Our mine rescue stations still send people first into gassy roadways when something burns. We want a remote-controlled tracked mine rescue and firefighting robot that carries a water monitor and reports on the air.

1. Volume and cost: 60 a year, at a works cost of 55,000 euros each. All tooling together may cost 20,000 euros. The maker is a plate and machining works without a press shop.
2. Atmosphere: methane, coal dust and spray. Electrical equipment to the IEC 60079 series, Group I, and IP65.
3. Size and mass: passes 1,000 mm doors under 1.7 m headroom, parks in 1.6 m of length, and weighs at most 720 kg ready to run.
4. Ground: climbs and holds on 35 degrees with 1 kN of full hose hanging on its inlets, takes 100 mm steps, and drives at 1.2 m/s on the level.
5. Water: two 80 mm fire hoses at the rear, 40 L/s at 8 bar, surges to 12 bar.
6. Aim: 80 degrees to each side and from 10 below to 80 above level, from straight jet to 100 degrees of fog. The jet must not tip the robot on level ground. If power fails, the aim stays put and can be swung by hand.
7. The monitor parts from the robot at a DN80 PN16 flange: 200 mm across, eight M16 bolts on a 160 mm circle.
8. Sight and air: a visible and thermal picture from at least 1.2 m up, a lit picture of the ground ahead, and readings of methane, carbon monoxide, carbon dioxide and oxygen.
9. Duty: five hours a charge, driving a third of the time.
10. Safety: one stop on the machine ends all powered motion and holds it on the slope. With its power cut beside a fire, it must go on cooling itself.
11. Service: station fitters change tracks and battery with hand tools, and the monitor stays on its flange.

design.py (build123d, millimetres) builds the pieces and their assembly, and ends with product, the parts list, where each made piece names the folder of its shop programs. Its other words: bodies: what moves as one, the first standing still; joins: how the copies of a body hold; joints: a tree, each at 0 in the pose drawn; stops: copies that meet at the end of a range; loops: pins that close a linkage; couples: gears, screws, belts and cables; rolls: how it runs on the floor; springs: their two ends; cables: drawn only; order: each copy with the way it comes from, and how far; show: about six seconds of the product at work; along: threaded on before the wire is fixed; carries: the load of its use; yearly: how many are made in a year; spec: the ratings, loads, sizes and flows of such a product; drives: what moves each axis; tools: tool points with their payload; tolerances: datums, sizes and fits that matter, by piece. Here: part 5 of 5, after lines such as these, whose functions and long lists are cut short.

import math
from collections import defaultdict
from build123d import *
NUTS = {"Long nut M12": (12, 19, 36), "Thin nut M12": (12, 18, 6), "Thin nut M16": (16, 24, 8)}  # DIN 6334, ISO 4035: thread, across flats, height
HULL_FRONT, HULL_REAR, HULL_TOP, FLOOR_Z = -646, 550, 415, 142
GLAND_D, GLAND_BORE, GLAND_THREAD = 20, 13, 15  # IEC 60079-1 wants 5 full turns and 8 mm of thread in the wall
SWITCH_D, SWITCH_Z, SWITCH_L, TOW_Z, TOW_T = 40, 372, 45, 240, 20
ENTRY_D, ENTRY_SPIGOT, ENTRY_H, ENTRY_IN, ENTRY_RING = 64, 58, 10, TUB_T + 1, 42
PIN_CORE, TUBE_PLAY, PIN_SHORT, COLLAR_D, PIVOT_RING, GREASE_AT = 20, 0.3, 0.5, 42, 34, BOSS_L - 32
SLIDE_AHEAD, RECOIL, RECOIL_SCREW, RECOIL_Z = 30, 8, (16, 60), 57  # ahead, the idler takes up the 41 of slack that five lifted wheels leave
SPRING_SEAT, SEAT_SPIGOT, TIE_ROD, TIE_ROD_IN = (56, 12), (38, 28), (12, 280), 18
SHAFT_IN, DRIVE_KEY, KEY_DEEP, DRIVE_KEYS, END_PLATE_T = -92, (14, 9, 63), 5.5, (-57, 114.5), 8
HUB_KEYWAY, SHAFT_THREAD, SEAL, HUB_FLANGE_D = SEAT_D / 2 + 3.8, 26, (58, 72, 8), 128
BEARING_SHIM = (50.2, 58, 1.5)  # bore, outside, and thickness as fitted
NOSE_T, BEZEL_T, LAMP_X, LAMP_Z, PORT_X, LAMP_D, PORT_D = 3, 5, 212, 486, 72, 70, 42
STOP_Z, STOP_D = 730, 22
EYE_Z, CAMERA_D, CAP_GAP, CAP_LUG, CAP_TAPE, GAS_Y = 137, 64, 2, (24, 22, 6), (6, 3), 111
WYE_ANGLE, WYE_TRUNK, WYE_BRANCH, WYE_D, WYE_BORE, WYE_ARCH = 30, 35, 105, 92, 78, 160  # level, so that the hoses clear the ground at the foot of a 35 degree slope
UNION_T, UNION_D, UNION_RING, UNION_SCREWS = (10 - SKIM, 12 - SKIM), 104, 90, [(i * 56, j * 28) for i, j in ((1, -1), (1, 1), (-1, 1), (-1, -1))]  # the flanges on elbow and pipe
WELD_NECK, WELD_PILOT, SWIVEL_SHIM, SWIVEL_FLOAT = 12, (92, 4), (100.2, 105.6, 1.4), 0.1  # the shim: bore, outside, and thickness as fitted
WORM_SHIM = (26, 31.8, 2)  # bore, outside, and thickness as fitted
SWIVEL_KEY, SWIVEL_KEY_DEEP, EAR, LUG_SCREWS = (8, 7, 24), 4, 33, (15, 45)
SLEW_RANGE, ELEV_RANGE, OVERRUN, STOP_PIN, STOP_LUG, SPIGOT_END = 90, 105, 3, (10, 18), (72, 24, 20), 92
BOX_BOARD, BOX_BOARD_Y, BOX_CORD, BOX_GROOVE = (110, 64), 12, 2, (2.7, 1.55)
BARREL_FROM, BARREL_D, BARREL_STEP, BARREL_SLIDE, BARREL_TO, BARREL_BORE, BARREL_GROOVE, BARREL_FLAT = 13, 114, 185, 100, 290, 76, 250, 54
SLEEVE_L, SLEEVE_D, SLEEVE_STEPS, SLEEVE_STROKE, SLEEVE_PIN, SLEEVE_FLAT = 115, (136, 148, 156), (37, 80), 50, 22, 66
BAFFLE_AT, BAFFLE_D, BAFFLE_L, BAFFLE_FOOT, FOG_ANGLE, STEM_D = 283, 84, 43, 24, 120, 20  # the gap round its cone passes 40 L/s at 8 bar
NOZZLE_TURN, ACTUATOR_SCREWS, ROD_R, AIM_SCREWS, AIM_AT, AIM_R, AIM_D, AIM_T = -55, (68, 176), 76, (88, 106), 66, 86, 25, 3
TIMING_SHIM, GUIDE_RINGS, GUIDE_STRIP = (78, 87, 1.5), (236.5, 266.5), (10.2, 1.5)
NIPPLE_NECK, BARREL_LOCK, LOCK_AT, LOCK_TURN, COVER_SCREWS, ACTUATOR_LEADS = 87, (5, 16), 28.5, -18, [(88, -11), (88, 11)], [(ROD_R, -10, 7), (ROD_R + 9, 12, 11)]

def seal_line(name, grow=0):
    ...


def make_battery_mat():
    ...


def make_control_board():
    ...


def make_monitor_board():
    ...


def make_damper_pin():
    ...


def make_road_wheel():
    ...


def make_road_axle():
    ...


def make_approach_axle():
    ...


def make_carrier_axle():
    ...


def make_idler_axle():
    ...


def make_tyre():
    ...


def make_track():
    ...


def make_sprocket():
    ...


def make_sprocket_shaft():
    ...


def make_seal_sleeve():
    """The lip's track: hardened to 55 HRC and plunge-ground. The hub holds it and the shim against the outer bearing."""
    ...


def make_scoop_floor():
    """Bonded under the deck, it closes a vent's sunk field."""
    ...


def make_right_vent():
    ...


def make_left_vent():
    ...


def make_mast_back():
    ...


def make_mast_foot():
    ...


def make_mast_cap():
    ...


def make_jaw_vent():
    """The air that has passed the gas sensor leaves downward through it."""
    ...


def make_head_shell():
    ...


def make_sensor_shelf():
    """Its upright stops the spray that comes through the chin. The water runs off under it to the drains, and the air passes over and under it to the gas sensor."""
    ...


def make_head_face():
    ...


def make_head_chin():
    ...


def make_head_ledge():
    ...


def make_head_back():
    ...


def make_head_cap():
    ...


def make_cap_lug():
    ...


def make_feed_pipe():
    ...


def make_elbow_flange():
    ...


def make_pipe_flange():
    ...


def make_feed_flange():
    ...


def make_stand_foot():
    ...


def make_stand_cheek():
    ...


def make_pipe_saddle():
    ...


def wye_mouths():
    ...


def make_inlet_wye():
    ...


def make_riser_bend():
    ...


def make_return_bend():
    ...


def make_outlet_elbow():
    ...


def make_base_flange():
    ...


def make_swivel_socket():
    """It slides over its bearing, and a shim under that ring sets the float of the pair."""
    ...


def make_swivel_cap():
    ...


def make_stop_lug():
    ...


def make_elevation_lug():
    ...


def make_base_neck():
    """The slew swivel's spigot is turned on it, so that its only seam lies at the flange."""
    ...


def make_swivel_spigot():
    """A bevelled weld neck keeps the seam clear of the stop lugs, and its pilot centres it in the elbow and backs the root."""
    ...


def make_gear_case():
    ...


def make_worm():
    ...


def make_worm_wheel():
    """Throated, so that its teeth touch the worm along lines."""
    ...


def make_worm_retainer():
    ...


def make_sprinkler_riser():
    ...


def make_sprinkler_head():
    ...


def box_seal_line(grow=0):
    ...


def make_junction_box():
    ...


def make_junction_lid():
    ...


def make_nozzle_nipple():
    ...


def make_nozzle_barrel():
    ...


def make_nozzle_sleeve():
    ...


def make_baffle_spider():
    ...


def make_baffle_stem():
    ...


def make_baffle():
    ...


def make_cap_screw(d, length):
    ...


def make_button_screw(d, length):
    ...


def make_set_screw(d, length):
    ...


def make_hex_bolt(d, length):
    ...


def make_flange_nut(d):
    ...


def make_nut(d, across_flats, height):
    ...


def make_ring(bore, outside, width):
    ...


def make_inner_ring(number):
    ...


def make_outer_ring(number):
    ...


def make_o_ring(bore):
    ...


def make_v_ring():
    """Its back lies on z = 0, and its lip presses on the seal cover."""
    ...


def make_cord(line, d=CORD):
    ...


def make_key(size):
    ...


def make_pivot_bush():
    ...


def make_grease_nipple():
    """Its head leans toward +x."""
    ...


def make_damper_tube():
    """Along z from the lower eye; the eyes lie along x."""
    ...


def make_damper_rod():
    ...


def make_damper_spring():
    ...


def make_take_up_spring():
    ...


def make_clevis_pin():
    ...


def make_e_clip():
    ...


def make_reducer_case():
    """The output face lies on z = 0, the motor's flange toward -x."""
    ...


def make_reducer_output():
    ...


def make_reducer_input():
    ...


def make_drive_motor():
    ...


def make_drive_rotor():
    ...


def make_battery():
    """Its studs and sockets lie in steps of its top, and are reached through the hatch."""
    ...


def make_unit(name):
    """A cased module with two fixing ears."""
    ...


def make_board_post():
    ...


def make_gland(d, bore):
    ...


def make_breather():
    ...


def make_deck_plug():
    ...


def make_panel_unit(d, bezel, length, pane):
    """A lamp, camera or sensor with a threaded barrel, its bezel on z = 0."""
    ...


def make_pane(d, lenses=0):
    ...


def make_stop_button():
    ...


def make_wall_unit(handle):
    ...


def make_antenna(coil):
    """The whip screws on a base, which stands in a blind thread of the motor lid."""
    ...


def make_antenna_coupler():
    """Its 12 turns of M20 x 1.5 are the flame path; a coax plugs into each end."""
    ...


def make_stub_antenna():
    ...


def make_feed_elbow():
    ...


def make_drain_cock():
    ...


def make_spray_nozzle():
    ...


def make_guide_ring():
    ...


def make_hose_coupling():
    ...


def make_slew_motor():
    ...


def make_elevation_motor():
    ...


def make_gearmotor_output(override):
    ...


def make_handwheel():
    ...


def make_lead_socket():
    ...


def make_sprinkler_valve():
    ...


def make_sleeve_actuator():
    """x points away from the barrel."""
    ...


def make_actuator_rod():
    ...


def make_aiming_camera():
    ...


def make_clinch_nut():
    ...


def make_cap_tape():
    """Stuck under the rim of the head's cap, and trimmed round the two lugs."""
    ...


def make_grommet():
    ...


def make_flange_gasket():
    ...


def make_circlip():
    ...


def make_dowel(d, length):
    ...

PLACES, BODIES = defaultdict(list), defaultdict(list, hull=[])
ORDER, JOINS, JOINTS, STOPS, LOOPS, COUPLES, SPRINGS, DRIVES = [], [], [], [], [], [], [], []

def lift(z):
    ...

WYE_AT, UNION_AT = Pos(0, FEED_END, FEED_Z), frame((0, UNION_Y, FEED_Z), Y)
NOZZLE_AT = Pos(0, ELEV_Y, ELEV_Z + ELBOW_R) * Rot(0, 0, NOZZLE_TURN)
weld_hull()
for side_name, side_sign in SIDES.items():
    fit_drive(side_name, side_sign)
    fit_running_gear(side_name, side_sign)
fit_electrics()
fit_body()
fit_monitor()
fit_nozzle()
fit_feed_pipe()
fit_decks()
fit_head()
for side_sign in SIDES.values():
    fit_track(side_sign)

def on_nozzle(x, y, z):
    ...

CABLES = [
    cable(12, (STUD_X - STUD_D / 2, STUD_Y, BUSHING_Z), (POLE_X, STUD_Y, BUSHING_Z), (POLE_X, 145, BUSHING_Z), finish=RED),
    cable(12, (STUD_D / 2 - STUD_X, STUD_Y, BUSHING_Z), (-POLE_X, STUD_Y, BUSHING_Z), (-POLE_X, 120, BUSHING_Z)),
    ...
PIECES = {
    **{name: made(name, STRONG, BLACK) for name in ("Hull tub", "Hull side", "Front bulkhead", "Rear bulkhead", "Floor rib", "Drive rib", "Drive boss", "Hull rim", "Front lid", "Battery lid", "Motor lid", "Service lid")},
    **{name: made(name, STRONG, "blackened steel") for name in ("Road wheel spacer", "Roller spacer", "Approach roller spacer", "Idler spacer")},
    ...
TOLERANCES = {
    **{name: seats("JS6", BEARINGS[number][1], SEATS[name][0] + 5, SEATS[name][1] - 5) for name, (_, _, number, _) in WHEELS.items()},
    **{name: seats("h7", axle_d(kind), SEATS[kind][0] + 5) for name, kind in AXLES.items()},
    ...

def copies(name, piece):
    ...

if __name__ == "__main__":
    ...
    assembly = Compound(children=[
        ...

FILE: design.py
        *copies("Mast back", make_mast_back()),  # Mast back
        *copies("Mast foot", make_mast_foot()),  # Mast foot
        *copies("Mast cap", make_mast_cap()),  # Mast cap
        *copies("Head shell", make_head_shell()),  # Head shell
        *copies("Jaw vent", make_jaw_vent()),  # Jaw vent
        *copies("Head face", make_head_face()),  # Head face
        *copies("Head chin", make_head_chin()),  # Head chin
        *copies("Head ledge", make_head_ledge()),  # Head ledge
        *copies("Head back", make_head_back()),  # Head back
        *copies("Cap lug", make_cap_lug()),  # Cap lug
        *copies("Sensor shelf", make_sensor_shelf()),  # Sensor shelf
        *copies("Right vent", make_right_vent()),  # Right vent
        *copies("Left vent", make_left_vent()),  # Left vent
        *copies("Scoop floor", make_scoop_floor()),  # Scoop floor
        *copies("Head cap", make_head_cap()),  # Head cap
        *copies("Feed pipe", make_feed_pipe()),  # Feed pipe
        *copies("Feed flange", make_feed_flange()),  # Feed flange
        *copies("Elbow flange", make_elbow_flange()),  # Elbow flange
        *copies("Pipe flange", make_pipe_flange()),  # Pipe flange
        *copies("Stand foot", make_stand_foot()),  # Stand foot
        *copies("Stand cheek", make_stand_cheek()),  # Stand cheek
        *copies("Pipe saddle", make_pipe_saddle()),  # Pipe saddle
        *copies("Inlet wye", make_inlet_wye()),  # Inlet wye
        *copies("Baffle spider", make_baffle_spider()),  # Baffle spider
        *copies("Baffle stem", make_baffle_stem()),  # Baffle stem
        *copies("Swivel spigot", make_swivel_spigot()),  # Swivel spigot
        *copies("Seal sleeve", make_seal_sleeve()),  # Seal sleeve
        *copies("Riser bend", make_riser_bend()),  # Riser bend
        *copies("Return bend", make_return_bend()),  # Return bend
        *copies("Outlet elbow", make_outlet_elbow()),  # Outlet elbow
        *copies("Base flange", make_base_flange()),  # Base flange
        *copies("Base neck", make_base_neck()),  # Base neck
        *copies("Stop lug", make_stop_lug()),  # Stop lug
        *copies("Elevation lug", make_elevation_lug()),  # Elevation lug
        *copies("Swivel socket", make_swivel_socket()),  # Swivel socket
        *copies("Swivel cap", make_swivel_cap()),  # Swivel cap
        *copies("Junction box", make_junction_box()),  # Junction box
        *copies("Junction lid", make_junction_lid()),  # Junction lid
        *copies("Nozzle sleeve", make_nozzle_sleeve()),  # Nozzle sleeve
        *copies("Baffle", make_baffle()),  # Baffle
        *copies("Damper pin", make_damper_pin()),  # Damper pin
        *copies("Road wheel", make_road_wheel()),  # Road wheel
        *copies("Sprocket", make_sprocket()),  # Sprocket
        *copies("Sprocket shaft", make_sprocket_shaft()),  # Sprocket shaft
        *copies("Worm", make_worm()),  # Worm
        *copies("Worm retainer", make_worm_retainer()),  # Worm retainer
        *copies("Worm wheel", make_worm_wheel()),  # Worm wheel
        *copies("Tyre", make_tyre()),  # Tyre
        *copies("Battery mat", make_battery_mat()),  # Battery mat
        *copies("Control board", make_control_board()),  # Control board
        *copies("Monitor board", make_monitor_board()),  # Monitor board
        *copies("Road axle", make_road_axle()),  # Road axle
        *copies("Approach axle", make_approach_axle()),  # Approach axle
        *copies("Carrier axle", make_carrier_axle()),  # Carrier axle
        *copies("Idler axle", make_idler_axle()),  # Idler axle
        *copies("Nozzle nipple", make_nozzle_nipple()),  # Nozzle nipple
        *copies("Nozzle barrel", make_nozzle_barrel()),  # Nozzle barrel
        *copies("Sprinkler riser", make_sprinkler_riser()),  # Sprinkler riser
        *copies("Sprinkler head", make_sprinkler_head()),  # Sprinkler head
        *copies("Slew gear case", make_gear_case()),  # Slew gear case
        *copies("Elevation gear case", make_gear_case()),  # Elevation gear case
        *copies("Track", make_track()),  # Track
        *copies("Pivot bush", make_pivot_bush()),  # Pivot bush
        *copies("Pivot O-ring", make_o_ring(PIVOT_RING)),  # Pivot O-ring
        *copies("Grease nipple", make_grease_nipple()),  # Grease nipple
        *copies("Damper tube", make_damper_tube()),  # Damper tube
        *copies("Damper rod", make_damper_rod()),  # Damper rod
        *copies("Damper spring", make_damper_spring()),  # Damper spring
        *copies("End damper tube", make_damper_tube()),  # End damper tube
        *copies("End damper rod", make_damper_rod()),  # End damper rod
        *copies("End damper spring", make_damper_spring()),  # End damper spring
        *copies("Clevis pin", make_clevis_pin()),  # Clevis pin
        *copies("E-clip", make_e_clip()),  # E-clip
        *copies("Locknut M12", make_flange_nut(12)),  # Locknut M12
        *copies("Locknut M14", make_flange_nut(14)),  # Locknut M14
        *copies("Locknut M20", make_flange_nut(20)),  # Locknut M20
        *copies("Take-up spring", make_take_up_spring()),  # Take-up spring
        *copies("Tie rod with thread lock", make_dowel(*TIE_ROD)),  # Tie rod with thread lock
        *copies("Recoil screw", make_set_screw(*RECOIL_SCREW)),  # Recoil screw
        *copies("Long nut M12", make_nut(*NUTS["Long nut M12"])),  # Long nut M12
        *copies("Thin nut M12", make_nut(*NUTS["Thin nut M12"])),  # Thin nut M12
        *copies("Thin nut M16", make_nut(*NUTS["Thin nut M16"])),  # Thin nut M16
        *copies("Flange bolt", make_hex_bolt(16, 40)),  # Flange bolt
        *copies("Button screw M6x12 with thread lock", make_button_screw(6, 12)),  # Button screw M6x12 with thread lock
        *copies("Button screw M5x8 with thread lock", make_button_screw(5, 8)),  # Button screw M5x8 with thread lock
        *copies("Clinch nut", make_clinch_nut()),  # Clinch nut
        *copies("Earth screw", make_button_screw(5, 6)),  # Earth screw
        *copies("Barrel set screw", make_set_screw(*BARREL_LOCK)),  # Barrel set screw
        *copies("Reducer case", make_reducer_case()),  # Reducer case
        *copies("Reducer output", make_reducer_output()),  # Reducer output
        *copies("Reducer input", make_reducer_input()),  # Reducer input
        *copies("Drive motor", make_drive_motor()),  # Drive motor
        *copies("Drive rotor", make_drive_rotor()),  # Drive rotor
        *copies("Shaft seal", make_ring(*SEAL)),  # Shaft seal
        *copies("V-ring", make_v_ring()),  # V-ring
        *copies("Cartridge O-ring", make_o_ring(95)),  # Cartridge O-ring
        *copies("Bearing shim", make_ring(*BEARING_SHIM)),  # Bearing shim
        *copies("Worm shim", make_ring(*WORM_SHIM)),  # Worm shim
        *copies("Swivel shim", make_ring(*SWIVEL_SHIM)),  # Swivel shim
        *copies("Timing shim", make_ring(*TIMING_SHIM)),  # Timing shim
        *copies("Drive key", make_key(DRIVE_KEY)),  # Drive key
        *copies("Swivel key", make_key(SWIVEL_KEY)),  # Swivel key
        *copies("Battery", make_battery()),  # Battery
        *copies("Servo driver", make_unit("Servo driver")),  # Servo driver
        *copies("Main fuse", make_unit("Main fuse")),  # Main fuse
        *copies("Auxiliary fuse", make_unit("Auxiliary fuse")),  # Auxiliary fuse
        *copies("Minus terminal", make_unit("Minus terminal")),  # Minus terminal
        *copies("Contactor", make_unit("Contactor")),  # Contactor
        *copies("Data radio", make_unit("Data radio")),  # Data radio
        *copies("Video radio", make_unit("Video radio")),  # Video radio
        *copies("Battery manager", make_unit("Battery manager")),  # Battery manager
        *copies("Converter 24 V", make_unit("Converter 24 V")),  # Converter 24 V
        *copies("Converter 12 V", make_unit("Converter 12 V")),  # Converter 12 V
        *copies("Safety barrier", make_unit("Safety barrier")),  # Safety barrier
        *copies("Stop relay", make_unit("Stop relay")),  # Stop relay
        *copies("Sensor barrier", make_unit("Sensor barrier")),  # Sensor barrier
        *copies("Breather", make_breather()),  # Breather
        *copies("Entry O-ring", make_o_ring(ENTRY_RING)),  # Entry O-ring
        *copies("Speaker", make_unit("Speaker")),  # Speaker
        *copies("Gas sensor", make_unit("Gas sensor")),  # Gas sensor
        *copies("Board post", make_board_post()),  # Board post
        *copies("Gland M20", make_gland(GLAND_D, GLAND_BORE)),  # Gland M20
        *copies("Gland M16", make_gland(16, 8)),  # Gland M16
        *copies("Deck plug", make_deck_plug()),  # Deck plug
        *copies("Main switch", make_wall_unit(True)),  # Main switch
        *copies("Charging port", make_wall_unit(False)),  # Charging port
        *copies("Stop button", make_stop_button()),  # Stop button
        *copies("Headlight", make_panel_unit(LAMP_D, 80, 44, 72)),  # Headlight
        *copies("Headlight lens", make_pane(72, 6)),  # Headlight lens
        *copies("Driving camera", make_panel_unit(PORT_D, 52, 52, 36)),  # Driving camera
        *copies("Driving camera window", make_pane(36)),  # Driving camera window
        *copies("Range sensor", make_panel_unit(PORT_D, 50, 52, 34)),  # Range sensor
        *copies("Range sensor window", make_pane(34)),  # Range sensor window
        *copies("Head camera", make_panel_unit(CAMERA_D, 78, 96, 46)),  # Head camera
        *copies("Head camera window", make_pane(46)),  # Head camera window
        *copies("Ring nut M22", make_ring(STOP_D, STOP_D + 10, 6)),  # Ring nut M22
        *copies("Ring nut M25", make_ring(AIM_D, AIM_D + 10, 6)),  # Ring nut M25
        *copies("Ring nut M40", make_ring(SWITCH_D, SWITCH_D + 10, 6)),  # Ring nut M40
        *copies("Ring nut M42", make_ring(PORT_D, PORT_D + 10, 6)),  # Ring nut M42
        *copies("Ring nut M64", make_ring(CAMERA_D, CAMERA_D + 10, 6)),  # Ring nut M64
        *copies("Ring nut M70", make_ring(LAMP_D, LAMP_D + 10, 6)),  # Ring nut M70
        *copies("Data antenna", make_antenna(1140)),  # Data antenna
        *copies("Video antenna", make_antenna(1005)),  # Video antenna
        *copies("Antenna coupler", make_antenna_coupler()),  # Antenna coupler
        *copies("Stub antenna", make_stub_antenna()),  # Stub antenna
        *copies("Feed elbow", make_feed_elbow()),  # Feed elbow
        *copies("Drain cock", make_drain_cock()),  # Drain cock
        *copies("Spray nozzle", make_spray_nozzle()),  # Spray nozzle
        *copies("Guide ring", make_guide_ring()),  # Guide ring
        *copies("Hose coupling", make_hose_coupling()),  # Hose coupling
        *copies("Flange gasket", make_flange_gasket()),  # Flange gasket
        *copies("Cap tape", make_cap_tape()),  # Cap tape
        *copies("Grommet", make_grommet()),  # Grommet
        *copies("Feed O-ring", make_o_ring(UNION_RING)),  # Feed O-ring
        *copies("Circlip", make_circlip()),  # Circlip
        *copies("Front lid seal", make_cord(seal_line("Front lid"))),  # Front lid seal
        *copies("Battery lid seal", make_cord(seal_line("Battery lid"))),  # Battery lid seal
        *copies("Motor lid seal", make_cord(seal_line("Motor lid"))),  # Motor lid seal
        *copies("Service lid seal", make_cord(seal_line("Service lid"))),  # Service lid seal
        *copies("Junction lid seal", make_cord(box_seal_line(), BOX_CORD)),  # Junction lid seal
        *copies("Swivel O-ring", make_o_ring(75)),  # Swivel O-ring
        *copies("Nipple O-ring", make_o_ring(87)),  # Nipple O-ring
        *copies("Sleeve O-ring", make_o_ring(95)),  # Sleeve O-ring
        *copies("Slew motor", make_slew_motor()),  # Slew motor
        *copies("Slew motor shaft", make_gearmotor_output(True)),  # Slew motor shaft
        *copies("Elevation motor", make_elevation_motor()),  # Elevation motor
        *copies("Elevation motor shaft", make_gearmotor_output(False)),  # Elevation motor shaft
        *copies("Handwheel", make_handwheel()),  # Handwheel
        *copies("Handwheel pin", make_dowel(4, 28)),  # Handwheel pin
        *copies("Stop pin", make_dowel(*STOP_PIN)),  # Stop pin
        *copies("Lead socket", make_lead_socket()),  # Lead socket
        *copies("Sprinkler valve", make_sprinkler_valve()),  # Sprinkler valve
        *copies("Sleeve actuator", make_sleeve_actuator()),  # Sleeve actuator
        *copies("Sleeve actuator rod", make_actuator_rod()),  # Sleeve actuator rod
        *copies("Aiming camera", make_aiming_camera()),  # Aiming camera
        *copies("Screw M3x6 with thread lock", make_cap_screw(3, 6)),  # Screw M3x6 with thread lock
        *copies("Screw M5x10 with thread lock", make_cap_screw(5, 10)),  # Screw M5x10 with thread lock
        *copies("Screw M5x12 with thread lock", make_cap_screw(5, 12)),  # Screw M5x12 with thread lock
        *copies("Screw M5x16 with thread lock", make_cap_screw(5, 16)),  # Screw M5x16 with thread lock
        *copies("Screw M5x20 with thread lock", make_cap_screw(5, 20)),  # Screw M5x20 with thread lock
        *copies("Screw M5x70 with thread lock", make_cap_screw(5, 70)),  # Screw M5x70 with thread lock
        *copies("Screw M6x12 with thread lock", make_cap_screw(6, 12)),  # Screw M6x12 with thread lock
        *copies("Screw M6x16 with thread lock", make_cap_screw(6, 16)),  # Screw M6x16 with thread lock
        *copies("Screw M6x20 with thread lock", make_cap_screw(6, 20)),  # Screw M6x20 with thread lock
        *copies("Screw M6x25 with thread lock", make_cap_screw(6, 25)),  # Screw M6x25 with thread lock
        *copies("Screw M8x12 with thread lock", make_cap_screw(8, 12)),  # Screw M8x12 with thread lock
        *copies("Screw M8x16 with thread lock", make_cap_screw(8, 16)),  # Screw M8x16 with thread lock
        *copies("Screw M8x20 with thread lock", make_cap_screw(8, 20)),  # Screw M8x20 with thread lock
        *copies("Screw M8x25 with thread lock", make_cap_screw(8, 25)),  # Screw M8x25 with thread lock
        *copies("Screw M10x20 with thread lock", make_cap_screw(10, 20)),  # Screw M10x20 with thread lock
        *copies("Screw M10x25 with thread lock", make_cap_screw(10, 25)),  # Screw M10x25 with thread lock
        *copies("Screw M10x30 with thread lock", make_cap_screw(10, 30)),  # Screw M10x30 with thread lock
        *copies("Screw M10x40 with thread lock", make_cap_screw(10, 40)),  # Screw M10x40 with thread lock
        *copies("Screw M10x150 with thread lock", make_cap_screw(10, 150)),  # Screw M10x150 with thread lock
        *copies("Screw M12x30 with thread lock", make_cap_screw(12, 30)),  # Screw M12x30 with thread lock
        *copies("Bearing 7002 inner ring", make_inner_ring("7002")),  # Bearing 7002 inner ring
        *copies("Bearing 7002 outer ring", make_outer_ring("7002")),  # Bearing 7002 outer ring
        *copies("Bearing 6004 inner ring", make_inner_ring("6004")),  # Bearing 6004 inner ring
        *copies("Bearing 6004 outer ring", make_outer_ring("6004")),  # Bearing 6004 outer ring
        *copies("Bearing 6205 inner ring", make_inner_ring("6205")),  # Bearing 6205 inner ring
        *copies("Bearing 6205 outer ring", make_outer_ring("6205")),  # Bearing 6205 outer ring
        *copies("Bearing 6207 inner ring", make_inner_ring("6207")),  # Bearing 6207 inner ring
        *copies("Bearing 6207 outer ring", make_outer_ring("6207")),  # Bearing 6207 outer ring
        *copies("Bearing 32010 inner ring", make_inner_ring("32010")),  # Bearing 32010 inner ring
        *copies("Bearing 32010 outer ring", make_outer_ring("32010")),  # Bearing 32010 outer ring
        *copies("Bearing K08013 inner ring", make_inner_ring("K08013")),  # Bearing K08013 inner ring
        *copies("Bearing K08013 outer ring", make_outer_ring("K08013")),  # Bearing K08013 outer ring
    ])

product = {
    "name": "Tracked mine rescue firefighting robot",
    "yearly": 60,
    "pieces": PIECES,
    "bodies": BODIES,
    "joins": JOINS,
    "joints": JOINTS,
    "stops": STOPS,
    "loops": LOOPS,
    "couples": COUPLES,
    "springs": SPRINGS,
    "drives": DRIVES,
    "rolls": {"along": [0, -1, 0], "wheels": [["right sprocket", "Sprocket-1"], ["left sprocket", "Sprocket-2"]]},
    "tools": [{"on": "Baffle-1", "at": list((NOZZLE_AT * Pos(BAFFLE_D / 4, 0, BAFFLE_AT + BAFFLE_L)).position), "payload_kg": 2}],  # the water in the nozzle
    "carries": [{"on": ["Feed pipe-1"], "newtons": 1000}],  # two full hoses
    "tolerances": TOLERANCES,
    "cables": CABLES,
    "order": ORDER,
    "show": [{"move": {"roll": 500, "elevation": -60}, "seconds": 2}, {"light": True, "seconds": 0.3}, {"move": {"slew": 55, "pattern": SLEEVE_STROKE}, "seconds": 1.2},
             {"move": {"slew": -55, "elevation": -85}, "seconds": 1.8}, {"move": {"slew": 0, "elevation": 0, "pattern": 0}, "seconds": 1.5}],
    "spec": {"grams": 720000,
             "size": [None, None, 1470], "volts": 48, "watts": 6400, "ip": 65, "run_hours": 5, "use": "vehicle, outdoor, wet",
             "flows": [{"of": "water", "bar": 8, "in": list((WYE_AT * mouth * lift(WYE_BRANCH + 60)).position), "out": list(on_nozzle(30, 0, BAFFLE_AT)), "bore": 20} for mouth in wye_mouths()],
             "loads": [{"in": "Return bend-1", "bar": 12}, {"on": "Nozzle barrel-1", "newtons": 1600, "way": [0, 0, -1], "at": list(on_nozzle(0, 0, BARREL_FROM))},  # the jet's recoil at 40 L/s
                       {"on": "Tow eye-1", "newtons": 4600, "way": [0, 1, 0], "at": [0, HULL_REAR + 73, TOW_Z + TOW_T / 2]}]},
}
